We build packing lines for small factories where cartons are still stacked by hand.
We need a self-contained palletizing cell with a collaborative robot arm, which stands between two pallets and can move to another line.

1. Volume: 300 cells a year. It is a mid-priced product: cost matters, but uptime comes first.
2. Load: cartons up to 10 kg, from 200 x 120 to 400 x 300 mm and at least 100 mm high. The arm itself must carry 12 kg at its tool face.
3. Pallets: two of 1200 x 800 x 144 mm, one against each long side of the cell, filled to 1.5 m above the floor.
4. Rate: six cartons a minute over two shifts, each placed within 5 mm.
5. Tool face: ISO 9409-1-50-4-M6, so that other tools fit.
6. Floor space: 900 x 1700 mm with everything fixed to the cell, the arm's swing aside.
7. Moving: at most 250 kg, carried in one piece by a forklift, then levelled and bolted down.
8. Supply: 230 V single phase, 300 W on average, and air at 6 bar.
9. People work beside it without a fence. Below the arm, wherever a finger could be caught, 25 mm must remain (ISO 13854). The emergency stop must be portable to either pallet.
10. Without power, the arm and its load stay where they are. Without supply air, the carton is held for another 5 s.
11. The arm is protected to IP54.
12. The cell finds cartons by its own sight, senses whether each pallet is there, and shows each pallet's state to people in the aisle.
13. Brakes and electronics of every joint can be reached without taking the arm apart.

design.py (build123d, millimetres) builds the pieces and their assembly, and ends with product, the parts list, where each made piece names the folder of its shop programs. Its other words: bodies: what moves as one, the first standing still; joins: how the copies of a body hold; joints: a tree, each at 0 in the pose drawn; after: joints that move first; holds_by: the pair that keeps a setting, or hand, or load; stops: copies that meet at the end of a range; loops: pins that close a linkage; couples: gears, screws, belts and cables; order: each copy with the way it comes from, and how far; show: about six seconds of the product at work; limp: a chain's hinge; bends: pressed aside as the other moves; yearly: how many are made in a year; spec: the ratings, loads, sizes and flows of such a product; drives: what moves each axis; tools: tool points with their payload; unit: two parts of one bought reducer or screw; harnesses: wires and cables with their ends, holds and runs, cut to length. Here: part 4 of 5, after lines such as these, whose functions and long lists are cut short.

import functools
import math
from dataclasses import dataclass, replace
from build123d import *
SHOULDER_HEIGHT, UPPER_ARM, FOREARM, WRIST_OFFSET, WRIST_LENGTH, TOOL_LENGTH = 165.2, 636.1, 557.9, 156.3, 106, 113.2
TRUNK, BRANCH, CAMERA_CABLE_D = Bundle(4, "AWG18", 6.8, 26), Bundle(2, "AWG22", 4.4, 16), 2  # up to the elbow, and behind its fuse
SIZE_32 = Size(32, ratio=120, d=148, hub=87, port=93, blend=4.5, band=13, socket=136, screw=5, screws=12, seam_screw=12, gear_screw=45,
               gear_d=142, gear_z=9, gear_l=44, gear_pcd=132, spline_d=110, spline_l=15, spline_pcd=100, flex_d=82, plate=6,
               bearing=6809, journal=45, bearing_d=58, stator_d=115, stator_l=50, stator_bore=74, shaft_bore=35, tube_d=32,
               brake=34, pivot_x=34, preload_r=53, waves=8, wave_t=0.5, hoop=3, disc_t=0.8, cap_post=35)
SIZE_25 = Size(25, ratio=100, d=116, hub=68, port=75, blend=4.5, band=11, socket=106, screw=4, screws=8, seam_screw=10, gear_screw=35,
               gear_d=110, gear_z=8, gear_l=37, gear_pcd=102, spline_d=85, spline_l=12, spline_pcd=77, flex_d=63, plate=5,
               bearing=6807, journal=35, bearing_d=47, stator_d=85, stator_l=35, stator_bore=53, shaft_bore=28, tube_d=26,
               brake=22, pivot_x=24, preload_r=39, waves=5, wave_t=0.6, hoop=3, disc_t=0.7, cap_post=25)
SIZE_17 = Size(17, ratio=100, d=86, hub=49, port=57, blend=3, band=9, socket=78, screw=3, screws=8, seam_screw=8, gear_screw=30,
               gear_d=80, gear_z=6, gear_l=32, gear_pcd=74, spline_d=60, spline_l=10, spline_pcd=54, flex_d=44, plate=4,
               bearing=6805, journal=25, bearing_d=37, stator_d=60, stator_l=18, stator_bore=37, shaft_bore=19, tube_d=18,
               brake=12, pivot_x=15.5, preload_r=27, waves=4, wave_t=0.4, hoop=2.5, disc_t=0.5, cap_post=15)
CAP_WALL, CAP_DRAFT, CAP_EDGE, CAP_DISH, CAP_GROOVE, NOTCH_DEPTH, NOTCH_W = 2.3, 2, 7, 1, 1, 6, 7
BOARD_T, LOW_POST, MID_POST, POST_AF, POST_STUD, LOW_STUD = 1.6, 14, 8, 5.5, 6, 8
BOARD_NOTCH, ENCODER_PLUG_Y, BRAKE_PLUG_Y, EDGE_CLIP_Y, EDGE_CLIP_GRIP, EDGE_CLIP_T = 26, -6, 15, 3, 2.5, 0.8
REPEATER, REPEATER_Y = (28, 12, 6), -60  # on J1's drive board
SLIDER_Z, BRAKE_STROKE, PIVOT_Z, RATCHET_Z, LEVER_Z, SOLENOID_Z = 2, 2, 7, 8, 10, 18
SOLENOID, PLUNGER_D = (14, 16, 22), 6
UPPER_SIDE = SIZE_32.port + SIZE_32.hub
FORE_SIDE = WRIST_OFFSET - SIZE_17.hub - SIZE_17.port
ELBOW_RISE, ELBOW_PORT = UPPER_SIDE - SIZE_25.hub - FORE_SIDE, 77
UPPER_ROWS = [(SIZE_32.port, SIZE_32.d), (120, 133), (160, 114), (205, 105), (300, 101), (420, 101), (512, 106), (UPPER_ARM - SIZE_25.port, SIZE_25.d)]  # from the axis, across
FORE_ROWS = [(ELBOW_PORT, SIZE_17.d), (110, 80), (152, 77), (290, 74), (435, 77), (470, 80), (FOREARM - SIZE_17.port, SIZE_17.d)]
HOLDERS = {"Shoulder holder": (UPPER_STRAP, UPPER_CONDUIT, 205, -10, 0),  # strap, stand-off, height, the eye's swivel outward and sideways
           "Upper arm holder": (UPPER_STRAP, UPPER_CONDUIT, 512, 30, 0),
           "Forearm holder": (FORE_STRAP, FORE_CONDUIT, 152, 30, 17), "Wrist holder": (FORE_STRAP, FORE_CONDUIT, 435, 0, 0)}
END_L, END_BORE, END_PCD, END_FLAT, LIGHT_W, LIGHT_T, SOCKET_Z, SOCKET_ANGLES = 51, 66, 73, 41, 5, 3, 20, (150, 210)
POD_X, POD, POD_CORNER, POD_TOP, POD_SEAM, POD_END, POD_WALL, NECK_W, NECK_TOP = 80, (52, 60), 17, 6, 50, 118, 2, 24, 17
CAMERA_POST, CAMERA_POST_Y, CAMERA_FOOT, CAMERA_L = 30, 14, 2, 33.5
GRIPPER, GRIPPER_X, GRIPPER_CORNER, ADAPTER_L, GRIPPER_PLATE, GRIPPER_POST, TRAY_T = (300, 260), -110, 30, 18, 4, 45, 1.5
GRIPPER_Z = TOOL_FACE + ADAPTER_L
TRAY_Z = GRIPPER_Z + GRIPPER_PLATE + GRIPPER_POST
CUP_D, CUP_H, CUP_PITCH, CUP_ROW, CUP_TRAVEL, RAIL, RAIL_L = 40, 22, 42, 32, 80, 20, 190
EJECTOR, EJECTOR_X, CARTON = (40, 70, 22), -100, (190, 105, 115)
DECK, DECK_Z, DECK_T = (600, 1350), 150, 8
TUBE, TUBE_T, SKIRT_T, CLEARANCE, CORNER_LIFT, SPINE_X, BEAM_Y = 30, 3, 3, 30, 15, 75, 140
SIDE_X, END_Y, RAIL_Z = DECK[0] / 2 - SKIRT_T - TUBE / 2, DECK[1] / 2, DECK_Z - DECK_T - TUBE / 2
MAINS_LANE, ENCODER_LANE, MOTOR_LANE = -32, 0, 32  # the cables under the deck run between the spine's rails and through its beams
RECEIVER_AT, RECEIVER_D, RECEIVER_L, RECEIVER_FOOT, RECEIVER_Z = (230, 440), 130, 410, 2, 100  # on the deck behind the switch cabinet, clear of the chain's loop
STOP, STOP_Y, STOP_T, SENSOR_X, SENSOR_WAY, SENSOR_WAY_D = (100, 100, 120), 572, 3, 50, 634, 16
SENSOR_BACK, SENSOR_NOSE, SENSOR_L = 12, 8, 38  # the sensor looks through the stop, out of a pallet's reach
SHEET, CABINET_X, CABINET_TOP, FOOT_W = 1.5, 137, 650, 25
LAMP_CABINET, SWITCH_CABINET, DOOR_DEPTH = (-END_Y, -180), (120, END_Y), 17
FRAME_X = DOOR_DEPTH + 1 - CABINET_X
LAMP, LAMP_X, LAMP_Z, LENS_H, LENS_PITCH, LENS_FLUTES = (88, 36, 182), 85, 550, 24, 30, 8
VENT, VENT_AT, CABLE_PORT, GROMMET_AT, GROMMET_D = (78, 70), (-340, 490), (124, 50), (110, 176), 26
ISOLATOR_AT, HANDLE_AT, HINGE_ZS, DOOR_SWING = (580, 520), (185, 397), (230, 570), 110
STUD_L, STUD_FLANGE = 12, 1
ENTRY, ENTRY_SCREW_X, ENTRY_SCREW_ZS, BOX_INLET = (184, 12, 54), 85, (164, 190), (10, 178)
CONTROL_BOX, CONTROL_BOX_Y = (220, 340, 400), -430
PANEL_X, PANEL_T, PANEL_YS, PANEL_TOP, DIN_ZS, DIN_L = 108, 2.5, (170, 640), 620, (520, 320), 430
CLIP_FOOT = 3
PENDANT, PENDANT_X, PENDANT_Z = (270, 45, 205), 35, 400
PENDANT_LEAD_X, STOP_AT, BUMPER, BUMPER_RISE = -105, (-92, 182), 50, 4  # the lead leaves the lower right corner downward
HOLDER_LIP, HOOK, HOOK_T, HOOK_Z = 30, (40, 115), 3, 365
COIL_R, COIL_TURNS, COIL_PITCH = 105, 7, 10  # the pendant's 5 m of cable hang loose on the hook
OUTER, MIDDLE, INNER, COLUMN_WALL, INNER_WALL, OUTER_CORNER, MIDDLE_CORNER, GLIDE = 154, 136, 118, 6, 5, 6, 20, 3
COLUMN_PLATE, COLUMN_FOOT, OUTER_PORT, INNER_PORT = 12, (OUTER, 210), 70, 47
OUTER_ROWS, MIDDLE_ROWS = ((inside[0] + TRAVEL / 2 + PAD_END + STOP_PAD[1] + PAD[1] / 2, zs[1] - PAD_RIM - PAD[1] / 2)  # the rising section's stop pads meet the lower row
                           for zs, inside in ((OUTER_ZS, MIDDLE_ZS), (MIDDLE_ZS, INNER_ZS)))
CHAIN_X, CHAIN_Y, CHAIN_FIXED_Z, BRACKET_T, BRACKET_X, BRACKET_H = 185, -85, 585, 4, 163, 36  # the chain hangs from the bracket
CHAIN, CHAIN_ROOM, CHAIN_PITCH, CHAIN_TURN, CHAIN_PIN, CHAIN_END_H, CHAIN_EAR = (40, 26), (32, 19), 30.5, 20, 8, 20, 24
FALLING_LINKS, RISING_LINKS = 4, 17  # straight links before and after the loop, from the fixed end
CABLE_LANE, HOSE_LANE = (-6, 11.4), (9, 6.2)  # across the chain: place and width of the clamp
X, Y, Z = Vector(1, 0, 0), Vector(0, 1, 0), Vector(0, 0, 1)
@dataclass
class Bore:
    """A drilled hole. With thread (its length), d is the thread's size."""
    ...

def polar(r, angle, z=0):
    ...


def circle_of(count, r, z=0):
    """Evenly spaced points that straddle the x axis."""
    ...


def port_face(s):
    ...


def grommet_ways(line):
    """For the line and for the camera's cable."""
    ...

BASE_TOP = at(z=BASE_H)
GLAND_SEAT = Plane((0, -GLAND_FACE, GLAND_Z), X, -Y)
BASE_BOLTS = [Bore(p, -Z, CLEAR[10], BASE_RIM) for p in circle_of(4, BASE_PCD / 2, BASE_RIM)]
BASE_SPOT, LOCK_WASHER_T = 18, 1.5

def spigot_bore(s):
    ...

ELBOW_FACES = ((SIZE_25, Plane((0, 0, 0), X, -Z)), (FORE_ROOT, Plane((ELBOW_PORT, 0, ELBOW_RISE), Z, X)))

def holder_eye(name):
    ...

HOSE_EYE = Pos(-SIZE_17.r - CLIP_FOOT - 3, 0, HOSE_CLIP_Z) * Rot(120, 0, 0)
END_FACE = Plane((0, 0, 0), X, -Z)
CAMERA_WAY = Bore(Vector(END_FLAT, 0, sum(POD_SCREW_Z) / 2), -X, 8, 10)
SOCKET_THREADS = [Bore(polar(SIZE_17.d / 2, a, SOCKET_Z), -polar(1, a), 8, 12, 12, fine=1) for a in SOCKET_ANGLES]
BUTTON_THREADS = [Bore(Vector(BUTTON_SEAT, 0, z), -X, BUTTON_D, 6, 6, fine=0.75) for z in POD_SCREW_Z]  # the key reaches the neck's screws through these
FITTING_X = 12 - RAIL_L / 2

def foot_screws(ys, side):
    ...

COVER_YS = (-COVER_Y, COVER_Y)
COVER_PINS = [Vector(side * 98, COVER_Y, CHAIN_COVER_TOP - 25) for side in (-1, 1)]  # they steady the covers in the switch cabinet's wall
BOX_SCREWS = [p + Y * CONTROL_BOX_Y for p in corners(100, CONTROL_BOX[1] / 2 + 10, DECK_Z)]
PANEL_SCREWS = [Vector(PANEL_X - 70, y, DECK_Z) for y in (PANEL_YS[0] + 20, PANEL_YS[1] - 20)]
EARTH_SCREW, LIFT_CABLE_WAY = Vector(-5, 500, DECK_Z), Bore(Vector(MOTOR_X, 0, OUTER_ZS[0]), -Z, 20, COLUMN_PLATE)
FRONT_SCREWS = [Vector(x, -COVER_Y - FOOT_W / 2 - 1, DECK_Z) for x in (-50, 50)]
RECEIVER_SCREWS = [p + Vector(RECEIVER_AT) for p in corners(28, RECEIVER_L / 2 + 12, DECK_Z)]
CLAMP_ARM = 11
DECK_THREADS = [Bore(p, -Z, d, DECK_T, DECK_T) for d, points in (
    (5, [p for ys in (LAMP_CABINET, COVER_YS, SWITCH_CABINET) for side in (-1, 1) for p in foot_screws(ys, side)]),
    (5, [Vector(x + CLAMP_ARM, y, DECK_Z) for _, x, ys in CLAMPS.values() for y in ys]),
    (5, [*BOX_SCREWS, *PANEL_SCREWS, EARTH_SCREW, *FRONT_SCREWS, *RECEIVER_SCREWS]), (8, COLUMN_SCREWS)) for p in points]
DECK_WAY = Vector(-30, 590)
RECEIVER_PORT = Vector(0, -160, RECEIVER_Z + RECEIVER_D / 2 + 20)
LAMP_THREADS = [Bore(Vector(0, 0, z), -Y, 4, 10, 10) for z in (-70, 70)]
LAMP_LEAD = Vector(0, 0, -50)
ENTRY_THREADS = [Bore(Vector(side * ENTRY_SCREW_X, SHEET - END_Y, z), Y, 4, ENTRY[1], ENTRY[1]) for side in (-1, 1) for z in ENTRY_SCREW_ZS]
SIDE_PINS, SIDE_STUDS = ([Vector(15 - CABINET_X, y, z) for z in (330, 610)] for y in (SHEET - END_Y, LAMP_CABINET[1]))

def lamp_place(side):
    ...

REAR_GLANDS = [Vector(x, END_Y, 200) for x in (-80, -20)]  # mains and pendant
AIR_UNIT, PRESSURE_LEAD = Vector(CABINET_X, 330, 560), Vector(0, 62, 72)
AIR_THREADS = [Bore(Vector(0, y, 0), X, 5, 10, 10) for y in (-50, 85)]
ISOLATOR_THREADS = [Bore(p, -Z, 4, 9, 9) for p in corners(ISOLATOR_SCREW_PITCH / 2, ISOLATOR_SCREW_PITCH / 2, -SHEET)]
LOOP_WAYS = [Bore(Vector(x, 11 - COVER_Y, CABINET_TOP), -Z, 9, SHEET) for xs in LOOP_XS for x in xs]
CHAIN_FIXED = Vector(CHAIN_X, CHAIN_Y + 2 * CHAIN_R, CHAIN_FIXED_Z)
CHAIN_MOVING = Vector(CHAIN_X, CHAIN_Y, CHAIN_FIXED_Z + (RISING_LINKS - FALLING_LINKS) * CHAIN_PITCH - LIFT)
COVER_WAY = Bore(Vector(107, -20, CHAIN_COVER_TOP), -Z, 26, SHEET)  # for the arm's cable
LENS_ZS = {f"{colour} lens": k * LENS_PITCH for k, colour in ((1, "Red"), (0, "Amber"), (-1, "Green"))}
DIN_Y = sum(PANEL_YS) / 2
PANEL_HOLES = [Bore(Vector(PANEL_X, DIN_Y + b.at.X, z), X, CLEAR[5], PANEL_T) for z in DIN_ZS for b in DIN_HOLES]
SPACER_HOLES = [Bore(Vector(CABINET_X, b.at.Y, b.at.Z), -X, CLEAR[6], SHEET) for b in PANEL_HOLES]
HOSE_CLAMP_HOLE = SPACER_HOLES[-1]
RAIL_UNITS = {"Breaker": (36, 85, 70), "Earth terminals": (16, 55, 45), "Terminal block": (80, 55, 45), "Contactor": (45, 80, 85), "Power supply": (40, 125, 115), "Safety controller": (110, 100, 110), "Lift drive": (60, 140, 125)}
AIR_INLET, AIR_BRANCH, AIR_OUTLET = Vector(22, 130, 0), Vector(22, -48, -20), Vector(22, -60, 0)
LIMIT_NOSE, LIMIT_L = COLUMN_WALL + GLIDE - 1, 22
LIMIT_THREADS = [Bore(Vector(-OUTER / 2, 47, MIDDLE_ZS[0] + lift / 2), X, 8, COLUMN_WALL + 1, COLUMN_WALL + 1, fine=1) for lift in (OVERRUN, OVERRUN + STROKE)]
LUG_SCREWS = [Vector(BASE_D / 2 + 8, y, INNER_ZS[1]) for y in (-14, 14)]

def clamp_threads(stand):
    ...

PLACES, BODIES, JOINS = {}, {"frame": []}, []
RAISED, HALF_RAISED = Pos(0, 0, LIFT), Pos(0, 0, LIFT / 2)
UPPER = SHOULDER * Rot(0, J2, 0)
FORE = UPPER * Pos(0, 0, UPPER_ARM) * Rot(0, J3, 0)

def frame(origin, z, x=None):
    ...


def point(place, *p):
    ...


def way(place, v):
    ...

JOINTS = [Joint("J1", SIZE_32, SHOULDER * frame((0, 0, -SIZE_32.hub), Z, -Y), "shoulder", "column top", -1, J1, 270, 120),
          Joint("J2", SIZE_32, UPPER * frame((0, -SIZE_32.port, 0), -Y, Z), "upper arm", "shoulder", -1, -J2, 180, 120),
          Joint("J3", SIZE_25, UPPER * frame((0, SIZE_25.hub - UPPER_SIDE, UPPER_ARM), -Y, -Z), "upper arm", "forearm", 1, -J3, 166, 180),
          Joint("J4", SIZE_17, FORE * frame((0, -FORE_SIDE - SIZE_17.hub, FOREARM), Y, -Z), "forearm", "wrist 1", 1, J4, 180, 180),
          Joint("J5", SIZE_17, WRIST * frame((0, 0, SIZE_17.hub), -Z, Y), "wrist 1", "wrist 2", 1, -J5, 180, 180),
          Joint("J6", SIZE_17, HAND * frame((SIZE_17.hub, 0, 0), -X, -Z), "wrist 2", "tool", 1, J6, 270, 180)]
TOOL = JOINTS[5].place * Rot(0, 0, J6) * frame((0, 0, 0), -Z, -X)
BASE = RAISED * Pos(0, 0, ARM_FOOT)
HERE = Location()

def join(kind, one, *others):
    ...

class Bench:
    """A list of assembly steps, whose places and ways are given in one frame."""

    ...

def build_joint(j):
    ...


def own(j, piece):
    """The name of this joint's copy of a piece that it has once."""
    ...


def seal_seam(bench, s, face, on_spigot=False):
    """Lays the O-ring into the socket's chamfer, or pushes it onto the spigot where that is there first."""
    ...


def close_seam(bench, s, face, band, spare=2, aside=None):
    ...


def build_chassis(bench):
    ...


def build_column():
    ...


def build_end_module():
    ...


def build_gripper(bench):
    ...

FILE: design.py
def build_arm(bench):
    base = bench.on(BASE, "column top")
    base.put("Base", HERE, Z)
    base.several("Lock washer", [Pos(b.at) for b in BASE_BOLTS], Z, 70)
    base.screws("Cap", 10, 25, BASE_BOLTS, LOCK_WASHER_T)
    base.put("Base gland", GLAND_SEAT.location, -Y)
    j1, j2, j3, j4, j5, j6 = JOINTS
    port = lambda j: (bench.on(j.place, j.housing), j.size, port_face(j.size))

    def mount(j, come):
        bench.on(j.place, j.housing).group(j.name, build_joint(j), come, 30)

    def mount_by_port(j, band):
        seal_seam(*port(j), on_spigot=True)
        mount(j, -X)
        close_seam(*port(j), band)

    for j, seam in ((j1, (base, SIZE_32, BASE_TOP)), (j2, port(j1))):
        seal_seam(*seam)
        mount(j, Z)
        close_seam(*seam, "Joint band")
    upper, fore = bench.on(UPPER * Pos(0, -UPPER_SIDE, 0), "upper arm"), bench.on(FORE * Pos(0, -FORE_SIDE, 0), "forearm")
    seal_seam(*port(j2))
    upper.put("Upper arm tube", HERE, Z)
    close_seam(*port(j2), "Link band")
    mount_by_port(j3, "Link band")
    elbow = bench.on(ELBOW, "forearm")
    fit_clip(elbow, ELBOW_CLIP)
    seal_seam(elbow, *ELBOW_FACES[0], on_spigot=True)
    elbow.put("Elbow", HERE, Z)
    close_seam(elbow, *ELBOW_FACES[0], "Joint band")
    join("glue", "Elbow-1", fore.put("Forearm tube", HERE, Z))  # retaining compound fills the spigot's play and seals it
    close_seam(elbow, *ELBOW_FACES[1], "Link band", 6, X * 250)  # the upper arm stands in some screws' way, so they come along the forearm
    for j, band in ((j4, "Link band"), (j5, "Joint band"), (j6, "Joint band")):
        mount_by_port(j, band)
    tool = bench.on(TOOL, "tool")
    seal_seam(tool, SIZE_17, END_FACE, on_spigot=True)
    tool.group("end module", build_end_module(), Z, 30)
    close_seam(tool, SIZE_17, END_FACE, "Joint band")
    for j in JOINTS:
        cap = bench.on(j.place, j.housing)
        cap.put(f"Cap gasket {j.size.name}", HERE, Z, 80)
        cap.put(f"Cap {j.size.name}", HERE, Z, 80)
        cap.screws("Button", 3, 8, [Bore(p, -Z, 3, 0) for p in circle_of(4, j.size.post_r, j.size.boss_z)], CAP_WALL, 20)
    build_gripper(tool)
    for name, (link, tube) in zip(HOLDERS, [(upper, "Upper arm tube-1")] * 2 + [(fore, "Forearm tube-1")] * 2):
        join("tie", tube, link.put(name, frame((0, 0, HOLDERS[name][2]), Z, -X), in_place="wound"))
    join("glue", own(JOINTS[5], "Housing"), bench.on(JOINTS[5].place, JOINTS[5].housing).put("Hose clip", HERE, -X, 10))


ELBOW = FORE * frame((0, SIZE_25.hub - UPPER_SIDE, 0), Y, Z)
UNIT_PLACES = {"Terminal block": (580, 0), "Earth terminals": (532, 0), "Breaker": (505, 0), "Contactor": (440, 0), "Power supply": (350, 0), "Safety controller": (430, 1), "Lift drive": (260, 1)}  # y, rail


def on_rail(name):
    y, rail = UNIT_PLACES[name]
    return frame((PANEL_X, y, DIN_ZS[rail]), -X, -Y)


@dataclass
class Clip:
    """A self-adhesive cable clip or, under the deck, a screwed clamp."""
    host: str
    d: int
    foot: tuple
    up: Vector
    along: Vector
    copy: str = ""


UNDER_DECK, PANEL, COLUMN, WALL = DECK_Z - DECK_T, "Mounting plate-1", "Outer section-1", "Switch cabinet-1"
CLIPS = {"Control box lead": [], "Lift cable": [Clip(PANEL, 8, (75, 400, DECK_Z + PANEL_T), Z, -Y)], "Lift encoder cable": [],
         "Stop cable": [Clip("Deck-1", 6, (-122, y, DECK_Z), Z, Y) for y in (-80, 0)], "Lift bus": [Clip("Deck-1", 6, (-100, y, DECK_Z), Z, Y) for y in (-130, 0)],
         "Lift earth": [Clip(PANEL, 4, (PANEL_X, 400, 415), -X, -Y)], "Lift feed": [Clip(PANEL, 6, (PANEL_X, 350, 438), -X, -Y)],
         "Contactor feed": [Clip(PANEL, 6, (PANEL_X, 505, 608), -X, -Y)],
         "Isolator feed": [Clip(WALL, 6, (-10, END_Y - SHEET, 595), -Y, -X), Clip("Door-1", 6, (SHEET - CABINET_X, 605, 595), X, -Y)],
         "Breaker feed": [Clip("Door-1", 6, (SHEET - CABINET_X, 605, 445), X, Y), Clip(WALL, 6, (-10, END_Y - SHEET, 445), -Y, X)],
         "Door earth": [Clip(WALL, 4, (-10, END_Y - SHEET, 360), -Y, -X)],
         **{f"Limit cable {n}": [Clip(COLUMN, 4, (-OUTER / 2, -25 * n, OUTER_ROWS[0] + 25), -X, Z), Clip(COLUMN, 4, (-OUTER / 2, -30, 185 + 22 * n), -X, Y)] for n in (1, 2)}}
ELBOW_CLIP = Clip("Output flange 25-1", 5, (26, 0, -SIZE_25.floor_z), Z, X)  # it keeps J3's twist out of the forearm


def fit_clip(bench, clip, way_out=None):
    moves = {"path": [clip.up * 40, way_out]} if way_out else {"come": clip.up, "travel": 10}
    clip.copy = bench.put(f"Cable clip {clip.d}", frame(clip.foot, clip.up, clip.along), **moves)
    join("glue", clip.host, clip.copy)


def fit_clips(bench, way_out=None):
    """Those whose host is there by now."""
    for clip in (clip for clips in CLIPS.values() for clip in clips if clip.host in BODIES[bench.body] and not clip.copy):
        fit_clip(bench, clip, way_out)


EARTH_STUDS = {"Switch cabinet": frame((-10, END_Y - SHEET, 400), -Y, X), "Door": frame((SHEET - CABINET_X, 605, 280), X, Z),  # x: the way of the wire
               "Lamp cabinet": frame((-45, LAMP_CABINET[1] - SHEET, 310), -Y, -Z), "Deck": frame((20, -215, DECK_Z), Z, -X)}
EARTH_ENDS = {}


def earth_stud(bench, host):
    place = EARTH_STUDS[host]
    join("weld", f"{host}-1", stud := bench.put("Earth stud", place, way(place, Z), 10))
    bench.put("Earth nut", place * Pos(0, 0, STUD_FLANGE + 1), way(place, Z), STUD_L)
    EARTH_ENDS[host] = stud


def build_switch_cabinet():
    bench = Bench()
    shell = bench.put("Switch cabinet")
    earth_stud(bench, "Switch cabinet")
    join("weld", shell, bench.put("Back panel", HERE, X), bench.put("Door frame", HERE, -X), bench.put("Pendant holder", Pos(PENDANT_X, END_Y, PENDANT_Z), Y),
         bench.put("Cable hook", Pos(PENDANT_X, END_Y, HOOK_Z), Y))
    leaf = Bench(body="door")
    door, (handle, isolator) = leaf.put("Door"), (frame((-CABINET_X, *p), -X, -Y) for p in (HANDLE_AT, ISOLATOR_AT))
    earth_stud(leaf, "Door")
    bench.group("door", leaf, -X, 40)
    for z in HINGE_ZS:
        place = Pos(FRAME_X, END_Y + 6, z)
        pin, socket = bench.unit([("Hinge pin", place, None), ("Hinge socket", place, "door")], Y)
        join("weld", shell, pin)
        join("weld", door, socket)
    leaf = bench.on(HERE, "door")
    for part in (bench, leaf):  # after coating, through the cabinet's open bottom
        fit_clips(part, Z * (DECK_Z - CABINET_TOP))
    leaf.unit([("Door handle", handle, None), ("Door lever", handle, "door latch")], -X)
    leaf.put("Handle nut", handle * frame((0, 0, -SHEET), -Z), X)
    bench.put("Door cam", handle, X, body="door latch")
    leaf.put("Isolator", isolator, X)
    leaf.on(isolator, "door").screws("Button", 4, 10, ISOLATOR_THREADS, SHEET)
    leaf.unit([("Isolator plate", isolator, None), ("Isolator knob", isolator, None)], -X)
    bench.several("Cabinet gland", [frame(p, Y) for p in REAR_GLANDS], Y)
    bench.several("Gland nut", [frame(p - Y * SHEET, -Y) for p in REAR_GLANDS], -Y)
    bench.put("Air unit", Pos(AIR_UNIT), X)
    bench.on(Pos(AIR_UNIT), "frame").screws("Button", 5, 10, AIR_THREADS, SHEET)
    return bench


def build_lamp_cabinet():
    bench = Bench()
    shell = bench.put("Lamp cabinet")
    join("weld", shell, bench.put("Right side panel", HERE, X))
    earth_stud(bench, "Lamp cabinet")
    for piece, spots in (("Weld pin", SIDE_PINS), ("Earth stud", SIDE_STUDS)):
        join("weld", shell, *bench.several(piece, [frame(p, Y) for p in spots], Y, 10))
    bench.put("Cable entry", HERE, Y)
    bench.screws("Button", 4, 10, ENTRY_THREADS, SHEET)
    for side in (-1, 1):
        lamp = bench.on(Pos(lamp_place(side)), "frame")
        lamp.unit([("Signal lamp", HERE, None), *((lens, Pos(0, 0, z), None) for lens, z in LENS_ZS.items())], -Y)
        lamp.several("Button screw M4x10", [frame(b.at + Y * SHEET, Y) for b in LAMP_THREADS], path=[Y * 20, -X * 2 * CABINET_X])
    join("snap", shell, bench.put("Grommet", frame((GROMMET_AT[0], -END_Y, GROMMET_AT[1]), -Y), -Y))
    return bench


HANGING = Rot(180, 0, 0)


def chain_links():
    """Each link's place, body, and angle to the link before it."""
    place = Pos(CHAIN_FIXED - Z * CHAIN_EAR) * HANGING
    turns = [0] * FALLING_LINKS + [CHAIN_TURN / 2] + [CHAIN_TURN] * (180 // CHAIN_TURN - 1) + [CHAIN_TURN / 2] + [0] * (RISING_LINKS - 1)
    for n, turn in enumerate(turns, 1):
        yield (place := place * Rot(-turn, 0, 0)), f"chain link {n}", turn
        place *= Pos(0, 0, CHAIN_PITCH)


LINKS = list(chain_links())


def build_chain():
    bench = Bench()
    join("weld", bench.put("Chain cover"), bench.put("Weld pin", frame(COVER_PINS[1], Y), Y))
    join("snap", "Chain cover-1", bench.put("Cover grommet", Pos(COVER_WAY.at), Z, 10))
    bench.put("Fixed chain end", Pos(CHAIN_FIXED) * HANGING, X)
    for place, body, _ in LINKS:
        bench.put("Chain link", place, body=body, in_place="opened")  # its eyes spring over the last link's pins
    bench.put("Moving chain end", RAISED * Pos(CHAIN_MOVING) * HANGING, body="column top", in_place="opened")
    bench.on(Pos(CHAIN_FIXED), "frame").screws("Button", 5, 12, clamp_threads(CHAIN_X - CABINET_X), SHEET)
    return bench


def build_cell():
    bench = Bench()
    build_chassis(bench)
    bench.group("column", build_column(), Z, 40)
    bench.screws("Cap", 8, 20, DECK_THREADS[-4:], COLUMN_PLATE)
    bench.put("Control box", Pos(0, CONTROL_BOX_Y, DECK_Z), Z)
    down = lambda points: [Bore(p, -Z, 5, 0) for p in points]
    feet = lambda ys: down(foot_screws(ys, -1) + foot_screws(ys, 1))
    bench.screws("Button", 5, 10, down(BOX_SCREWS), 2)
    bench.put("Mounting plate", HERE, Z)
    bench.screws("Button", 5, 10, down(PANEL_SCREWS), PANEL_T)
    bench.screws("Cap", 5, 8, down([EARTH_SCREW]), 1)
    fit_clips(bench)
    rails = bench.several("DIN rail", [frame((PANEL_X, DIN_Y, z), -X, -Y) for z in DIN_ZS], -X)
    bench.screws("Button", 5, 10, PANEL_HOLES, 1)
    bench.several("Plate spacer", [frame(b.at + X * PANEL_T, X) for b in PANEL_HOLES], X, 10)
    for name, (_, rail) in UNIT_PLACES.items():
        join("snap", rails[rail], bench.put(name, on_rail(name), -X))
    bench.group("switch cabinet", build_switch_cabinet(), Z, 520)
    bench.screws("Button", 5, 10, feet(SWITCH_CABINET), SHEET)
    bench.screws("Button", 5, 10, [b for b in SPACER_HOLES if b is not HOSE_CLAMP_HOLE])
    foot = HOSE_CLAMP_HOLE.at + Y * CLAMP_ARM
    CLIPS["Air supply"] = [Clip("Back panel-1", 8, foot, X, Z, bench.put("Cable clamp 8", frame(foot, X, Z), X, 20))]
    bench.screws("Button", 5, 12, [HOSE_CLAMP_HOLE], CLIP_FOOT - 1)
    join("snap", bench.put("Column panel", HERE, -Y), *bench.several("Loop bush", [Pos(b.at) for b in LOOP_WAYS], Z, 10))
    bench.screws("Button", 5, 8, down(FRONT_SCREWS), SHEET)
    bench.group("lamp cabinet", build_lamp_cabinet(), Z, 520)
    bench.put("Left side panel", path=[Y * STUD_L, -X * 80])
    bench.several("Earth nut", [frame(p + Y * (STUD_FLANGE + SHEET), Y) for p in SIDE_STUDS], Y, STUD_L)
    bench.screws("Button", 5, 10, feet(LAMP_CABINET), SHEET)
    cover = Bench()
    join("weld", cover.put("Column cover"), cover.put("Weld pin", frame(COVER_PINS[0], Y), Y))
    bench.group("column cover", cover, path=[-Y * STUD_L, -X * 80])
    bench.screws("Button", 5, 10, down(foot_screws(COVER_YS, -1)), SHEET)
    top = bench.on(RAISED, "column top")
    top.put("Chain bracket", HERE, -Z, 10)
    top.screws("Cap", 6, 16, [Bore(p, Z, 6, 0) for p in LUG_SCREWS], BRACKET_T)
    bench.group("chain", build_chain(), path=[-Y * STUD_L, X * 80])
    bench.several("Button screw M5x10", [Pos(p + Z * SHEET) for p in foot_screws(COVER_YS, 1)], path=[Z * 14, X * 180])
    top.on(RAISED * Pos(CHAIN_MOVING), "column top").screws("Button", 5, 12, clamp_threads(CHAIN_X - BRACKET_X), BRACKET_T)
    bench.put("Air receiver", RECEIVER_PLACE, X, 80)
    bench.screws("Button", 5, 8, down(RECEIVER_SCREWS), RECEIVER_FOOT)
    build_arm(bench)
    join("rests", "Pendant holder-1", bench.unit([("Pendant", PENDANT_PLACE, None), ("Stop button", PENDANT_PLACE * frame((STOP_AT[0], PENDANT[1], STOP_AT[1]), Y), None)], Z, 60)[0])
    bench.on(TOOL, "tool").put("Carton", Pos(GRIPPER_X, 0, TRAY_Z + TRAY_T + CUP_H - 1), Z)
    return bench.steps


PENDANT_PLACE, RECEIVER_PLACE = Pos(PENDANT_X, END_Y + SHEET + 2, PENDANT_Z), Pos(*RECEIVER_AT, DECK_Z)
ORDER = build_cell()

# 230 V 10 A   mains cord, terminals, isolator, breaker; then control box, power supply and, through the contactor, lift drive
# 48 V 12 A    (31 A for seconds, 7.8 A on each of four contacts and wires a pole) control box, arm cable, then line by line from drive board J1 to J3
# 48 V 4 A     5 A fuse on J3's board, then on two contacts a pole to J6
# 24 V 2 A     control box, in the same lines: joint logic during a stop, I/O board, tool sockets and ejector
# 24 V 5 A     power supply: the lift drive's logic, which so keeps its position in a stop; safety controller with contactor coil, pressure switch, pallet sensors, pendant
# Each joint   motor lead from the drive board's bridge (15, 10 or 2.4 A without end, 1.8 times that for seconds), brake lead from its switch on 48 V, encoder lead to its controller
# Lift         motor and brake by the lift cable, absolute encoder and limit switches by their own, all on the lift drive
# End module   camera, buttons and tool sockets on the I/O board; the signal lamps on the control box's outputs
# Data         EtherCAT on two 100 ohm twisted pairs from board to board; the camera's USB on a screened 90 ohm pair of its own, plugged under each cap, 2.8 m to a repeater in J1 and 2.6 m on to the control box.
#              The camera's 5 V are isolated, so its only ground is the control box's USB ground, which comes by a core that carries no load
# Air          supply, filter regulator, pressure switch, non-return valve, lock-out valve, then receiver and ejector side by side. The switch sees a lost supply while the receiver is full:
#              from 5.5 to 3.5 bar it gives 10 litres, 6 s of suction against the 3.5 s that setting the carton down takes. Locking out vents receiver and line
# Stop         pendant, two channels to the safety controller, which opens the control box's stop inputs and the lift drive's two STO inputs, drops the contactor, and reads both back
PAIRS, ENCODER_PINS = ("TXP", "TXN", "RXP", "RXN"), ("+3V3", "GND", "SCK", "MISO", "MOSI", "CS_MOTOR", "CS_OUTPUT", "GND")
COLOURS, MAINS_COLOURS = ("brown", "white", "blue", "black", "grey", "pink", "violet", "orange", "red", "green", "yellow", "white"), ("brown", "blue", "green-yellow")
HOSE, DATA_PAIR = {"kind": "black PU hose", "d": 6}, {"kind": "2x0.08 PTFE twisted pair robot cable", "d": 1.6}
FREE_LENGTHS = {
    "Motor lead 32": (97, 65), "Motor lead 25": (85, 50), "Motor lead 17": (108,), "Brake lead": (20,), "Encoder lead": (18,),
    "J2 line": (70, 225, 65), "J3 line": (70, 565, 36, 49), "J4 line": (60, 160, 510, 34, 33), "J5 line": (33, 159, 33), "J6 line": (33, 159, 33), "Tool line": (33, 235),
    "J2 camera line": (85, 233, 43), "J3 camera line": (43, 568, 45, 36), "J4 camera line": (38, 670, 35, 23), "J5 camera line": (24, 171, 23), "J6 camera line": (24, 162, 23), "Tool camera line": (24, 260),
    "Camera lead": (130,), "Button 1 lead": (95,), "Button 2 lead": (95,), "Socket lead": (50,), "Ejector cable": (120,), "Vacuum hose": (160,),
    "Air line": (147, 1150, 965, 255, 314, 700, 290, 86, 550, 600), "Air supply": (585, 330), "Air reserve": (230,), "Arm cable": (800, 965, 360, 48, 230, 65, 270, 115),
    "Mains cord": (400, 385), "Isolator feed": (140, 340, 62), "Breaker feed": (62, 260, 225), "Terminal feed": (75,), "Contactor feed": (100, 100), "Supply feed": (300,),
    "Lift feed": (115, 110), "Lift earth": (195, 180), "Chassis earth": (385,), "Control box lead": (23.5, 485, 232, 242, 222, 162, 645),
    "Logic feed": (95,), "Lift logic feed": (110,), "Lift stop": (165,), "Cabinet earth": (215,), "Door earth": (250, 270), "Lamp cabinet earth": (240,),
    "Contactor coil": (100,), "Pressure cable": (430,), "Pendant cable": (5000, 270), "Stop cable": (160, 80, 505), "Lift bus": (115, 135, 335),
    "Lift cable": (270, 162, 525, 185), "Lift encoder cable": (270, 162, 620), "Limit cable 1": (350, 215, 155, 535, 385), "Limit cable 2": (140, 205, 135, 510, 410),
    "Pallet cable 1": (635,), "Pallet cable 2": (680,), "Lamp cable 1": (410,), "Lamp cable 2": (410,)}
HARNESSES = []


def end(copy, by, place, where, out, **more):
    return {"on": copy, "by": by, "at": point(place, where), "out": way(place, out), **{k: way(place, v) if k == "row" else v for k, v in more.items()}}


def hold(kind, copy, place, where, along, **more):
    return {kind: copy, "at": point(place, where), "along": way(place, along), **more}


def clipped(name):
    return [hold("by", c.copy, HERE, Vector(c.foot) + c.up * (CLIP_FOOT + c.d / 2), c.along) for c in CLIPS[name]]


def points(place, *spots):
    return [point(place, p) for p in spots]


def cable(kind, d, nets, amps, colours=COLOURS):
    each = amps if isinstance(amps, list) else [amps] * len(nets)
    return {"kind": kind, "d": d, "cores": [[net, str(n), str(n), *rest] for n, (net, *rest) in enumerate(zip(nets, colours, each), 1)]}


def wires(size, nets, amps, colours=COLOURS):
    return [(n, net, f"{size} {colour}", amps) for n, (net, colour) in enumerate(zip(nets, colours), 1)]


def harness(name, after, a, route, b, conductors, covers=(), kind=None, pairs=()):
    """One run from a to b, pin to pin. route: points and holds; covers: for each free length."""
    holds, runs, lengths = {}, [["a"]], iter(FREE_LENGTHS.get(kind or name, ()))
    for stop in route:
        if isinstance(stop, dict):
            holds[key := f"hold {len(holds) + 1}"] = stop
            runs[-1].append(key)
            runs.append([key])
        else:
            runs[-1].append(Vector(stop))
    runs[-1].append("b")
    runs = [{"via": [run[0], next(lengths, 0), *run[1:]], **({"cover": covers[k]} if k < len(covers) else {})} for k, run in enumerate(runs)]
    cables, singles = ([conductors], []) if isinstance(conductors, dict) else (pairs, conductors)
    what = {"cables": [{**c, "from": "a", "to": "b"} for c in cables], "wires": [[net, f"a.{n}", f"b.{n}", size, amps] for n, net, size, amps in singles]}
    HARNESSES.append({"name": name, "after": after, "ends": {"a": a, "b": b}, "holds": holds, "runs": runs, **what})


def wire_joint(j):
    s, drive, top = j.size, own(j, "Drive board"), j.size.drive_z + BOARD_T
    size, amps, pitch, aside = {32: ("AWG14", 15, 2.4, 8), 25: ("AWG16", 10, 2, 6), 17: ("AWG22", 2.4, 1.3, 4)}[s.name]
    post = polar(s.post_r, 45, top + s.cap_post / 2)
    turn = points(j.place, (s.notch_x - 2, 14, top + 11), (16, 23, top + 15)) if s is SIZE_17 else [hold("tie", j.tie_post, j.place, post - Y * (3.2 + pitch), Z)]
    harness(f"{j.name} motor lead", j.tie_post, end(own(j, "Stator"), "lead", j.place, (s.stator_d / 2, 0, s.lead_z), X, row=Y, pitch=pitch),
            points(j.place, (s.stator_d / 2 + 7, aside / 2, s.lead_z + 2), (s.room - 4, aside, s.deck + 2), (s.room - 6, 9, top)) + turn,
            {"board": drive, "ref": "J3", "fitted_in_place": True, **({"amps": 16} if s is SIZE_32 else {})}, wires(f"{size} PTFE", "UVW", amps, ("red", "white", "black")), kind=f"Motor lead {s.name}")
    harness(f"{j.name} brake lead", drive, end(f"Solenoid-{JOINTS.index(j) + 1}", "lead", j.place, (s.brake_x - 2.5, 5.5, s.deck + SOLENOID_Z + SOLENOID[2]), Z, row=X, pitch=1.2),
            [], {"board": drive, "ref": "J4"}, wires("AWG26 PTFE", ("+48V", "BRAKE"), 0.17, ("red", "blue")), kind="Brake lead")
    harness(f"{j.name} encoder lead", own(j, "Encoder board"), {"board": own(j, "Encoder board"), "ref": "J1"}, [], {"board": drive, "ref": "J5", "after": drive},
            wires("AWG30 PTFE", ENCODER_PINS, 0.03), kind="Encoder lead")


def line_wires(line, amps, supply="+48V"):
    """Pin by pin: motor supply and logic supply."""
    poles = [(supply, "red")] * line.contacts + [("GND", "black")] * line.contacts
    power = [(n, net, f"{line.wire} PTFE {colour}", amps / line.contacts) for n, (net, colour) in enumerate(poles, 1) if amps]
    return [*power, (len(poles) + 1, "+24V", "AWG24 PTFE orange", 2), (len(poles) + 2, "GND", "AWG24 PTFE black", 2)]


def line_pairs(line, source="OUT"):
    """EtherCAT on the last four pins, crossed from port to port."""
    cores = [[f"{source}_{sent}>IN_{taken}" if source else f"IN_{taken}", str(n), str(n), colour, 0.05]
             for n, (sent, taken, colour) in enumerate(zip(PAIRS[2:] + PAIRS[:2], PAIRS, COLOURS), 2 * line.contacts + 3)]
    return [DATA_PAIR | {"cores": cores[k:k + 2]} for k in (0, 2)]


USB_PAIR = cable("3x0.08 PTFE screened twisted pair robot cable", CAMERA_CABLE_D, ("USB_DN", "USB_DP", "USB_0V"), 0.02, ("white", "green", "black"))  # the screen goes with the third core


def arch(s):
    """The height at which a line passes from its plug to the tube or the notch."""
    return s.drive_z + BOARD_T + min(s.cap_post + 1, 32)


def through_tube(j, sense, camera=False):
    """From under the cap through grommet and tube, or with sense -1 the other way."""
    s, x = j.size, grommet_ways(j.size.line)[camera].at.X
    grip = hold("by", j.grommet, j.place, (x, 0, s.drive_z + BOARD_T / 2), -sense * Z)
    over = [] if camera else [point(j.place, -s.plug_x / 2, 0, arch(s))]
    return [*over, grip, *points(j.place, (x, 0, s.seat_z), (x, 0, s.floor_z))][::sense]


def through_port(j, sense, camera=False, deep=True):
    """From under the cap down the notch to the port; deep: on to the port's axis, where the next joint's tube begins."""
    s, d = j.size, j.size.port_line.d
    if camera:
        clip = hold("by", j.camera_clip, j.place, (s.clip_x, EDGE_CLIP_T + (CAMERA_CABLE_D - BOARD_NOTCH) / 2, s.drive_z + BOARD_T / 2), -sense * Z, after=f"@{j.name}")
        route = [clip, *points(j.place, (s.room - 2, -10, s.encoder_z - 3), (s.r + 1.5, -8, s.deck), (s.r + 1, -6, s.hub + 10), (s.r + 5, -3.5, s.hub + 1))]
    else:
        clip = hold("by", j.edge_clip, j.place, (s.notch_x + EDGE_CLIP_T + d / 2, EDGE_CLIP_Y, s.drive_z + BOARD_T / 2), -sense * Z, after=f"@{j.name}")
        route = [point(j.place, (s.plug_x + s.notch_x + d / 2) / 2, 2, arch(s)), clip,
                 *points(j.place, (s.room - 2, -1, s.deck + 3), (s.r - 4, -3, s.hub + 12), (s.r + 4, 0.5, s.hub + 2))]
    return route[:None if deep else 2][::sense]


def repeater_plug(side, pins):
    where = (side * REPEATER[0] / 2, REPEATER_Y, SIZE_32.drive_z + BOARD_T + REPEATER[2] / 2)
    return end("USB repeater-1", f"JST GH {pins}", JOINTS[0].place, where, side * X, row=Y)


def camera_coupling(j, port, mate, **more):
    """One half of the camera line's plug pair, which stands under the cap between edge clip and grommet."""
    s, along = j.size, polar(1, -15)
    return {"by": "PicoBlade 3", "mates": mate, "body": j.housing, "at": point(j.place, s.clip_x / 2, -3 - 4 * s.port_line.contacts, s.coupling_z),
            "out": way(j.place, along if port else -along), "row": way(j.place, Z.cross(along)), **more}

def wire_arm():
    for j in JOINTS:
        wire_joint(j)
    inlet = lambda j: {"board": own(j, "Drive board"), "ref": "J1", "keyed": "by the lead's length"}
    outlet = lambda j: {**inlet(j), "ref": "J2"}
    j1, j2, j3, j4, j5, j6 = JOINTS
    from_repeater = points(j1.place, (36, -48, SIZE_32.drive_z + 8), (56, -30, SIZE_32.drive_z + 18))
    onward = {a.name: b.name for a, b in zip(JOINTS, JOINTS[1:])} | {j6.name: "Tool"}
    camera_outlet = lambda j: repeater_plug(1, 3) if j is j1 else camera_coupling(j, j.sense < 0, f"{j.name} camera line.b")
    taped = lambda tube, place, where: hold("on", tube, place, where, Z, by="tape", after=tube)
    wall = lambda s, d, angle, z: polar((spigot_bore(s) - d) / 2 - 0.4, angle, z)  # in the tube's far mouth, while it is open
    upper = lambda turn, d: [taped("Upper arm tube-1", UPPER, wall(SIZE_25, d, -90 - turn, UPPER_ROWS[-1][0]) - Y * UPPER_SIDE)]
    fore = lambda turn, d, x=0: [point(ELBOW, 55, x, ELBOW_RISE - 15), point(FORE, 2 * x, -20 - FORE_SIDE, FOREARM / 2),
                                 taped("Forearm tube-1", FORE, wall(SIZE_17, d, 90 - turn, FORE_ROWS[-1][0]) - Y * FORE_SIDE)]
    elbow = [hold("by", ELBOW_CLIP.copy, ELBOW, Vector(ELBOW_CLIP.foot) + Z * (CLIP_FOOT + ELBOW_CLIP.d / 2), X), *fore(0, BRANCH.d)]
    for a, b, between, beside, laid, line, amps in ((j1, j2, [], [], "@J2", TRUNK, 10), (j2, j3, upper(0, TRUNK.d), upper(35, CAMERA_CABLE_D), "Upper arm tube-1", TRUNK, 7),
                                                    (j3, j4, elbow, fore(30, CAMERA_CABLE_D, 5), ELBOW_CLIP.copy, BRANCH, 4), (j4, j5, [], [], "@J5", BRANCH, 2.6), (j5, j6, [], [], "@J6", BRANCH, 1.3)):
        out = lambda usb: through_port(a, 1, usb) if a.sense < 0 else through_tube(a, 1, usb)
        into = lambda usb: through_tube(b, -1, usb) if b.sense < 0 else through_port(b, -1, usb, not between)
        harness(f"{b.name} line", laid, outlet(a), out(False) + between + into(False), inlet(b) | {"after": f"@{b.name}"},
                line_wires(line, amps, "WRIST_48V>+48V" if a is j3 else "+48V"), ["twisted"] * 5, pairs=line_pairs(line))
        harness(f"{b.name} camera line", laid, camera_outlet(a), from_repeater * (a is j1) + out(True) + beside + into(True),
                camera_coupling(b, b.sense > 0, f"{onward[b.name]} camera line.a", after=f"@{b.name}"), USB_PAIR)
    io = lambda ref: {"board": "IO board-1", "ref": ref, "fitted_in_place": ref not in ("J1", "J7"), "keyed": "by the lead's length"}
    coil = lambda r, *turns: [point(TOOL, polar(r, angle, z)) for angle, z in turns]  # in the end module: it takes J6's twist, and lets the module be plugged while held off
    harness("Tool line", "@J6", outlet(j6), through_tube(j6, 1) + coil(23, (50, 13), (-10, 14), (-70, 15), (-130, 20)), io("J1"), line_wires(BRANCH, 0), ["twisted"] * 2, pairs=line_pairs(BRANCH))
    harness("Tool camera line", "@J6", camera_outlet(j6), through_tube(j6, 1, True) + coil(29, (230, 10), (180, 10), (130, 10), (80, 11), (35, 17)), io("J7"), USB_PAIR)
    way_in = lambda y, z: points(TOOL, (POD_X - 16, y, CAMERA_WAY.at.Z + z), (END_FLAT, y, CAMERA_WAY.at.Z + z), (END_BORE / 2 - 2, y, CAMERA_WAY.at.Z + z), (22, 4 * y, 25))
    harness("Camera lead", "Teach button-2", end("Camera-1", "JST GH 4", TOOL, (POD_X, 0, POD_SEAM + CAMERA_POST), -Z, row=Y),
            [point(TOOL, POD_X - 3, 0, 45), *way_in(0, 1.8)], io("J2"),
            [(1, "+5V", "AWG28 PTFE red", 0.4), (4, "USB_0V", "AWG28 PTFE black", 0.4)], pairs=[DATA_PAIR | {"cores": [["USB_DN", "2", "2", "white", 0.02], ["USB_DP", "3", "3", "green", 0.02]]}])
    for n, side, button, socket in zip((1, 2), (-1, 1), BUTTON_THREADS, SOCKET_THREADS[::-1]):
        harness(f"Button {n} lead", "Teach button-2", end(f"Teach button-{n}", "lead", TOOL, button.at - X * 12, -X, row=Y, pitch=1.2), way_in(1.8 * side, -1.2), io(f"J{n + 2}"),
                wires("AWG28 PTFE", (f"BUTTON{n}", "GND"), 0.01))
        harness(f"Socket {n} lead", "Teach button-2", end(f"Tool socket-{3 - n}", "lead", TOOL, socket.at + socket.along * 11, socket.along, row=socket.along.cross(Z), pitch=1.2), [], io(f"J{n + 4}"),
                wires("AWG26 PTFE", ("+24V", f"DI{n}", "GND", f"DO{n}"), 0.5), kind="Socket lead")


def wire_gripper():
    ejector, socket = TOOL * Pos(EJECTOR_X, 0, GRIPPER_Z - EJECTOR[2]), SOCKET_THREADS[0]
    harness("Ejector cable", "@gripper plate", end("Tool socket-1", "M8 4", TOOL, socket.at - socket.along * 8, -socket.along), points(ejector, (5, 58, -42), (-5, 42, -48)),
            end("Ejector-1", "lead", ejector, (13, 16, 0), -Z, row=X, pitch=1), cable("4x0.14 cable", 3.5, ("+24V", "DI2", "GND", "DO2"), 0.1))
    for n, side in enumerate((-1, 1), 1):
        fitting = Vector(GRIPPER_X + FITTING_X, side * CUP_ROW, TRAY_Z - RAIL - 16)
        harness(f"Vacuum hose {n}", f"Hose fitting-{n}", end("Ejector-1", "fitting", ejector, (-10, side * 26, -6), -Z, after="@gripper tray"), points(ejector, (-50, side * 30, -45)),
                end(f"Hose fitting-{n}", "fitting", TOOL, fitting, -Z), HOSE, kind="Vacuum hose")
    eyes = {name: PLACES[name][0] * holder_eye(name) for name in HOLDERS}
    (shoulder, upper, fore, wrist), hand = HOLDERS, JOINTS[5].place
    lengths = iter(FREE_LENGTHS["Air line"])
    run = lambda start, *rest: [start, next(lengths), *rest]
    covered = lambda *stops: {"via": run(*stops), "cover": "conduit 20"}
    HARNESSES.append({
        "name": "Air line", "after": "Hose clip-1",
        "ends": {"valve": end("Air unit-1", "fitting", Pos(AIR_UNIT), AIR_OUTLET, -Y), "ejector": end("Ejector-1", "fitting", ejector, (0, 0, -6), -Z)},
        "holds": {**{name: hold("by", f"{name}-1", eye, (0, 0, 0), Z) for name, eye in eyes.items()}, "clip": hold("by", "Hose clip-1", hand * HOSE_EYE, (0, 0, 0), Z),
                  **dict(zip(("fixed", "moving"), chain_holds(HOSE_LANE))),
                  "conduit start": hold("body", "upper arm", eyes[shoulder] * Pos(37, 0, -140) * Rot(0, -30, 0), (0, 0, 0), Z),
                  "conduit end": hold("body", "forearm", eyes[wrist] * Pos(7, 0, 85) * Rot(0, 10, 0), (0, 0, 0), Z)},
        "runs": [covered(shoulder, "conduit start"),
                 run("conduit start", *points(BASE, (170, 190, 150), (300, 150, 60), (380, 40, 20), (350, -60, 90), (250, -85, 100)), "moving"),
                 {"via": run("fixed", *chain_loop(HOSE_LANE), "moving"), "chain": True}, run("valve", CHAIN_FIXED + Vector(0, 45, 55), "fixed"),
                 covered(shoulder, upper),
                 covered(upper, *points(UPPER, (-135, -200, 555), (-220, -220, 575), (-290, -150, 595), (-230, -70, 640), (-110, -45, 690)), fore),
                 covered(fore, wrist), covered(wrist, "conduit end"),
                 run("conduit end", *points(hand, (0, 40, 190), (-70, 70, 130)), "clip"),
                 run("clip", *points(hand, (-80, -50, -10), (-170, -60, 20), (-150, -20, 70), (-90, -30, 30)), "ejector")],
        "cables": [{**HOSE, "from": "valve", "to": "ejector"}]})


def chain_holds(lane):
    return [hold("by", "Fixed chain end-1", HERE, CHAIN_FIXED + X * lane[0], -Z), hold("by", "Moving chain end-1", RAISED, CHAIN_MOVING + X * lane[0], -Z)]


def chain_loop(lane):
    return [LINKS[k][0].position + X * lane[0] for k in (FALLING_LINKS, -RISING_LINKS)]


def wire_column():
    """The arm's hybrid cable, whose data pairs have screens of their own, rises behind the cover, and hangs beside the air hose in the chain."""
    line, pairs = line_wires(TRUNK, 12), line_pairs(TRUNK, None)
    data = [core for pair in pairs for core in pair["cores"]]
    uplink = cable("4x0.05 PTFE screened twisted pair robot cable", CAMERA_CABLE_D, ("HOST_5V", "HOST_DN", "HOST_DP", "HOST_0V"), 0.05, ("red", "white", "green", "black"))
    usb = [[net, str(len(line + data) + int(pin)), pin, *rest] for net, pin, _, *rest in uplink["cores"]]
    box, gland = Pos(0, CONTROL_BOX_Y + CONTROL_BOX[1] / 2, DECK_Z), BASE * GLAND_SEAT.location
    (*tube, grommet, over), (*usb_tube, usb_grommet) = (through_tube(JOINTS[0], -1, camera) for camera in (False, True))
    lengths = iter(FREE_LENGTHS["Arm cable"])
    run = lambda start, *rest: [start, next(lengths), *rest]
    HARNESSES.append({
        "name": "Arm cable", "after": "@J1",
        "ends": {"box": end("Control box-1", "heavy-duty", box, (85, 0, 50), Y, row=Z, amps=10, fitted_in_place=True),
                 "drive": {"board": own(JOINTS[0], "Drive board"), "ref": "J1", "fitted_in_place": True}, "camera": repeater_plug(-1, 4),
                 "strip": {"by": "strip", "body": "column top", "at": point(gland, 0, 0, -40), "along": Y}},
        "holds": {**dict(zip(("fixed", "moving"), chain_holds(CABLE_LANE))), "gland": hold("by", "Base gland-1", gland, (0, 0, 8), -Z), "grommet": grommet, "camera grommet": usb_grommet},
        "runs": [run("box", Vector(105, -100, 205), COVER_WAY.at - Z * 300, COVER_WAY.at, (COVER_WAY.at + CHAIN_FIXED) / 2 + Z * 68, "fixed"),
                 {"via": run("fixed", *chain_loop(CABLE_LANE), "moving"), "chain": True},
                 run("moving", *points(BASE, (160, -120, 35), (85, -185, 42), (15, -175, 36)), "gland"), run("gland", "strip"),
                 {"via": run("strip", *tube, "grommet"), "cover": "twisted"}, {"via": run("grommet", over, "drive"), "cover": "twisted"},
                 run("strip", point(BASE, 25, -10, 25), *usb_tube, "camera grommet"),
                 run("camera grommet", *points(JOINTS[0].place, (-15, -16, SIZE_32.drive_z + 24), (-36, -32, SIZE_32.drive_z + 16), (-35, -53, SIZE_32.drive_z + 7)), "camera")],
        "cables": [{"kind": "18x0.25 screened hybrid robot cable", "d": 11, "from": "box", "to": "strip",
                    "cores": [*([net, str(n), str(n), size.split()[-1] + " 0.85 mm2" * (TRUNK.wire in size), amps] for n, net, size, amps in line),
                              *([net, pin, pin, *rest] for net, pin, _, *rest in data + usb)]},
                   *({**pair, "from": "strip", "to": "drive"} for pair in pairs), {**uplink, "from": "strip", "to": "camera", "cores": usb}],
        "wires": [[net, f"strip.{n}", f"drive.{n}", size, amps] for n, net, size, amps in line]})


def terminal(unit, side, x=0, deep=20, by="ferrule", pitch=6):
    """On the top (side 1) or the underside (-1) of a unit on the rails."""
    return end(f"{unit}-1", by, on_rail(unit), (x, side * RAIL_UNITS[unit][1] / 2, deep), side * Y, row=X, **({"pitch": pitch} if by == "ferrule" else {}))


def wire_cell():
    rails, closed, lamps = "Lift drive-1", "@switch cabinet", "@lamp cabinet"
    coded = {"keyed": "coding pins", "fitted_in_place": True}
    live = lambda n, earth=(): wires("1.5 mm2", (f"L{n}", f"N{n}", *earth), 6, MAINS_COLOURS)
    cord = lambda n: cable("3x1.5 cable", 8, (f"L{n}", f"N{n}", "PE"), 6, MAINS_COLOURS)
    earth, sensor = wires("2.5 mm2", ["PE"], 0, MAINS_COLOURS[2:]), lambda net: cable("3x0.25 cable", 4, ("24V", net, "0V"), 0.03, ("brown", "black", "blue"))
    safety = lambda side, x, deep, pins: terminal("Safety controller", side, x, deep, f"pluggable 3.81 {pins}") | coded
    lift = lambda x, deep, by: terminal("Lift drive", -1, x, deep, by) | coded
    isolator = lambda side: end("Isolator-1", "ferrule", Pos(30 - CABINET_X, *ISOLATOR_AT), (0, 0, side * 28), side * Z, row=Y, pitch=12, after=closed)
    gland = lambda n: hold("by", f"Cabinet gland-{n}", Pos(REAR_GLANDS[n - 1]), (0, 8, 0), -Y)
    mains, motor = clipped("Control box lead"), clipped("Lift cable")
    beam = lambda x, y: [(x, y + side * TUBE / 2, RAIL_Z) for side in (-1, 1)]
    air = lambda port, out: end("Air unit-1", "fitting", Pos(AIR_UNIT), port, out)
    riser = lambda x, y: points(Pos(DECK_WAY), (x, y, DECK_Z - 12), (x, y - 4, DECK_Z + 25))
    front, rear = (Pos(0, CONTROL_BOX_Y + side * CONTROL_BOX[1] / 2, BOX_INLET[1]) for side in (-1, 1))
    coil = [Vector(PENDANT_X - p.X, PENDANT_PLACE.position.Y + PENDANT[1] / 2 + p.Z, HOOK_Z + 6 - COIL_R - p.Y)
            for p in (polar(COIL_R, a, COIL_PITCH * a / 360) for a in range(0, 360 * COIL_TURNS - 60, 30))]
    stop = ("STOP1_OUT", "STOP1_IN", "STOP2_OUT", "STOP2_IN")

    harness("Mains cord", closed, {"by": "open", "at": REAR_GLANDS[0] + Vector(0, 330, -195), "out": -Y}, [gland(1), (-30, 620, 260)], terminal("Terminal block", -1, -30), cord(0))
    harness("Isolator feed", closed, terminal("Terminal block", 1, -30), clipped("Isolator feed"), isolator(1), live(0), ["sleeve"] * 3)
    harness("Breaker feed", closed, isolator(-1), clipped("Breaker feed"), terminal("Breaker", -1, 0, 35, pitch=18), live(1), ["sleeve"] * 3)
    harness("Terminal feed", rails, terminal("Breaker", 1, 0, 20, pitch=18), [], terminal("Terminal block", 1, 30), live(2))
    harness("Contactor feed", rails, terminal("Terminal block", 1, 10), clipped("Contactor feed"), terminal("Contactor", 1, 0, 40, pitch=12), live(2))
    harness("Supply feed", rails, terminal("Terminal block", 1, -10), [(45, 520, 620), (40, 400, 630)], terminal("Power supply", 1, 0, 80), live(2, ["PE"]))
    harness("Lift feed", rails, terminal("Contactor", -1, 0, 25, pitch=12), clipped("Lift feed"), terminal("Lift drive", 1, -10, 25), live(3))
    harness("Lift earth", rails, terminal("Terminal block", -1, 30), clipped("Lift earth"), terminal("Lift drive", 1, 15, 14), earth)
    harness("Chassis earth", rails, terminal("Terminal block", -1, 10), [(70, 540, 260)], end("Cap screw M5x8-1", "ring M5", HERE, EARTH_SCREW, X, row=Z), earth)
    stud = lambda host: end(EARTH_ENDS[host], "ring M5", EARTH_STUDS[host], (0, 0, STUD_FLANGE), X, row=Z)
    harness("Cabinet earth", closed, terminal("Earth terminals", -1, -4), [], stud("Switch cabinet"), earth)
    harness("Door earth", closed, terminal("Earth terminals", -1, 4), clipped("Door earth"), stud("Door"), wires("2.5 mm2 flex", ["PE"], 0, MAINS_COLOURS[2:]))
    harness("Lamp cabinet earth", lamps, stud("Deck"), [], stud("Lamp cabinet"), earth)
    harness("Air supply", "Air receiver-1", {"by": "open", "at": Vector(RECEIVER_AT[0], END_Y + 330, 5), "out": -Y}, [(225, 760, 70), (200, 675, 180), *clipped("Air supply")],
            air(AIR_INLET, Y), HOSE | {"d": 8})
    harness("Air reserve", "Air receiver-1", air(AIR_BRANCH, -Z), [], end("Air receiver-1", "fitting", RECEIVER_PLACE, RECEIVER_PORT, Z), HOSE | {"d": 8})
    harness("Control box lead", lamps, end("Control box-1", "C13", front, (BOX_INLET[0], 0, 0), -Y, row=X, after="Control box-1"),
            [hold("by", "Cable entry-1", HERE, (BOX_INLET[0], SHEET - END_Y + ENTRY[1] / 2, BOX_INLET[1]), -Y), (0, -700, 175), (-70, -725, 120), (-125, -680, 88), (-115, -610, 85),
             (-45, -550, 100), *mains[:2], *beam(MAINS_LANE, -BEAM_Y), mains[2], *beam(MAINS_LANE, BEAM_Y), *mains[3:], (-38, 480, 100), (-41, 550, 90), *riser(-11, 0), (50, 590, 330)],
            terminal("Terminal block", -1, -10), cord(2))
    logic = wires("0.75 mm2", ("24V", "0V"), 2, ("red", "blue"))
    harness("Logic feed", rails, terminal("Power supply", -1, 0, 80), [], safety(1, 35, 80, 2), logic)
    harness("Lift logic feed", rails, terminal("Power supply", -1, 0, 95), [], terminal("Lift drive", 1, -10, 95, "pluggable 3.81 2") | coded, logic)
    harness("Lift stop", rails, safety(1, 35, 50, 6), [], terminal("Lift drive", 1, -10, 60, "pluggable 3.81 6") | coded,
            wires("0.5 mm2", ("STO1", "STO1_0V", "STO2", "STO2_0V", "STO_TEST", "STO_STATE"), 0.02), ["sleeve"])
    harness("Contactor coil", rails, safety(1, 0, 60, 4), [], terminal("Contactor", -1, 0, 60), wires("0.5 mm2", ("COIL", "0V", "MIRROR_OUT", "MIRROR_IN"), 0.2, ("red", "blue", "white", "grey")))
    harness("Pressure cable", closed, end("Air unit-1", "lead", Pos(AIR_UNIT), PRESSURE_LEAD, -X, row=Y, pitch=1.2), [(60, 392, 640), (-25, 395, 570), (-25, 430, 440)],
            safety(1, -30, 85, 3), sensor("PRESSURE"))
    harness("Pendant cable", "Pendant-1", end("Pendant-1", "lead", PENDANT_PLACE, (PENDANT_LEAD_X, PENDANT[1] / 2, 0), -Z, row=X, pitch=0.7), [*coil, (-25, 785, 320), (-35, 790, 250), (-22, 750, 203), gland(2), (15, 520, 200)],
            safety(-1, -32, 85, 10), cable("10x0.25 screened cable", 8, ("24V", "0V", *stop, "ENABLE1", "ENABLE2", "DATA_A", "DATA_B"), 0.5))
    harness("Stop cable", rails, end("Control box-1", "M12 8", rear, (-95, 0, 30), Y), [*clipped("Stop cable"), (-100, 125, 165), (-40, 350, 175)],
            safety(-1, 30, 85, 8), cable("8x0.25 screened cable", 6, ("ARM1_OUT", "ARM1_IN", "ARM2_OUT", "ARM2_IN", "ENABLE1", "ENABLE2", "DATA_A", "DATA_B"), 0.05))
    harness("Lift bus", rails, end("Control box-1", "RJ45", rear, (-95, 0, 0), Y, row=X), [*clipped("Lift bus"), (-80, 150, 160), (-30, 235, 175)],
            lift(15, 100, "RJ45"), {"kind": "Cat6", "d": 6, "amps": 0.05})
    harness("Lift cable", rails, end("Lift gearbox-1", "lead", HERE, LIFT_CABLE_WAY.at + X * 3.5, -Z, row=Y, pitch=0.7),
            [(MOTOR_LANE, 50, 95), *beam(MOTOR_LANE, BEAM_Y), *motor[:2], (-5, 510, 90), *riser(8, -10), (20, 520, 215), motor[2]], lift(0, 25, "pluggable 5.08 6"),
            cable("6x0.75 screened cable", 8, ("LIFT_U", "LIFT_V", "LIFT_W", "LIFT_EARTH", "HOLD_PLUS", "HOLD_MINUS"), [3.5] * 3 + [0.2] * 3))
    harness("Lift encoder cable", rails, end("Lift gearbox-1", "lead", HERE, LIFT_CABLE_WAY.at - X * 4.5, -Z, row=Y, pitch=0.5),
            [(12, 45, 105), *beam(ENCODER_LANE, BEAM_Y), *clipped("Lift encoder cable"), (-25, 520, 100), *riser(-3, -14), (-25, 520, 205), (-10, 330, 185)], lift(-14, 100, "pluggable 3.81 6"),
            cable("6x0.14 screened twisted pair cable", 5, ("ENC_5V", "ENC_0V", "CLOCK_P", "CLOCK_N", "DATA_P", "DATA_N"), 0.2))
    for n, side, switch in zip((1, 2), (-1, 1), LIMIT_THREADS):
        clips, rise = clipped(f"Limit cable {n}"), [switch.at + Vector(-30, -5, 50)] * (n == 1)  # the lower lead turns up behind the cover
        up, down = (hold("by", f"Loop bush-{k + 1}", HERE, LOOP_WAYS[k].at + Z * 4, along) for k, along in ((2 * n - 2, Z), (2 * n - 1, -Z)))
        harness(f"Limit cable {n}", "Loop bush-4", end(f"Limit switch-{n}", "lead", HERE, switch.at - X * (LIMIT_L - LIMIT_NOSE), -X, row=Z, pitch=1),
                [*rise, clips[0], (-85, -85, 550), up, (up["at"] + down["at"]) / 2 + Vector(0, -8, 55), down, (-50, -98, 260 + 20 * n), (-88, -80, 190 + 22 * n), clips[1],
                 (-70, 140, 185 + 20 * n), (30, 260 + 15 * side, 195)], lift(-15 * side, 65, "pluggable 3.81 3"), sensor(f"LIMIT{n}"))
        height = DECK_Z - STOP[2] / 2
        harness(f"Pallet cable {n}", rails, end(f"Pallet sensor-{n}", "lead", HERE, (side * (DECK[0] / 2 + SENSOR_X), STOP_Y + SENSOR_BACK + SENSOR_L - SENSOR_NOSE, height), Y, row=Z, pitch=1),
                [(side * DECK[0] / 2, SENSOR_WAY, height), (side * 100, 620, height), (side * 45, 612, height), *riser(2 + 8 * side, 13), (50, 480 - 15 * n, 210)], safety(-1, 15 * n - 45, 45, 3), sensor(f"PALLET{n}"))
        harness(f"Lamp cable {n}", lamps, end(f"Signal lamp-{n}", "lead", HERE, lamp_place(side) + LAMP_LEAD, Y, row=X, pitch=1), [(side * LAMP_X, -640, 440), (side * 60, -655, 230)],
                end("Control box-1", "pluggable 3.81 4", front, (side * 45, 0, 0), -Y, row=X) | coded, cable("4x0.25 cable", 4.5, (f"RED{n}", f"AMBER{n}", f"GREEN{n}", "LAMP_0V"), 0.13))


for wire in (wire_arm, wire_gripper, wire_column, wire_cell):
    wire()

# ---- Pieces
# The castings are heat treated to T6 before machining, which has no step of its own here
CAST, BAR, PLATE, STEEL, THIN = "aluminium A356", "aluminium 6061-T6", "aluminium 5052-H32", "mild steel S235", "steel DC01"
ARM_GREY, LIGHT_GREY, CELL_GREY, COLUMN_GREY = "#58595c", "#b2b4b7", "#414547 paint", "#a4a6a8 paint"


def made(material, finish, *names):
    return {name: {"folder": name.lower().replace(" ", "_"), "material": material, "finish": finish} for name in names}


def bought(what, material, finish, grams, bores=(), male=None):
    threads = [{"male": False, "d": b.d, "pitch": b.pitch, "from": b.at, "to": b.at + b.along * b.thread} for b in bores]
    if male:
        threads.append({"male": True, "d": male[0], "pitch": male[1], "from": [0, 0, male[2]], "to": [0, 0, male[3]]})
    return {"bought": what, "material": material, "finish": finish, "grams": grams, **({"threads": threads} if threads else {})}


def nut_thread(d, pitch, length, z=0):
    return [Bore(Z * z, Z, d, length, length, fine=pitch)]


# rated is the gear's torque for its full life at 2000 rpm; its mean load over a cycle may be 216, 108 and 39 N m, and palletizing asks 200, 95 and 23 at most.
# At 75% efficiency the motors give 290, 129 and 30 N m without end, and so hold the arm level under its full load: 283, 117 and 28
RATINGS = {32: dict(rated=137, peak=353, motor="3.2 N m 800 W", gear_g=2900, motor_g=1850, preload=260, disc_spring=(1.7, 730)),
           25: dict(rated=67, peak=157, motor="1.7 N m 500 W", gear_g=1400, motor_g=770, preload=180, disc_spring=(1.45, 450)),
           17: dict(rated=24, peak=54, motor="0.4 N m 125 W", gear_g=580, motor_g=210, preload=70, disc_spring=(1.2, 205))}
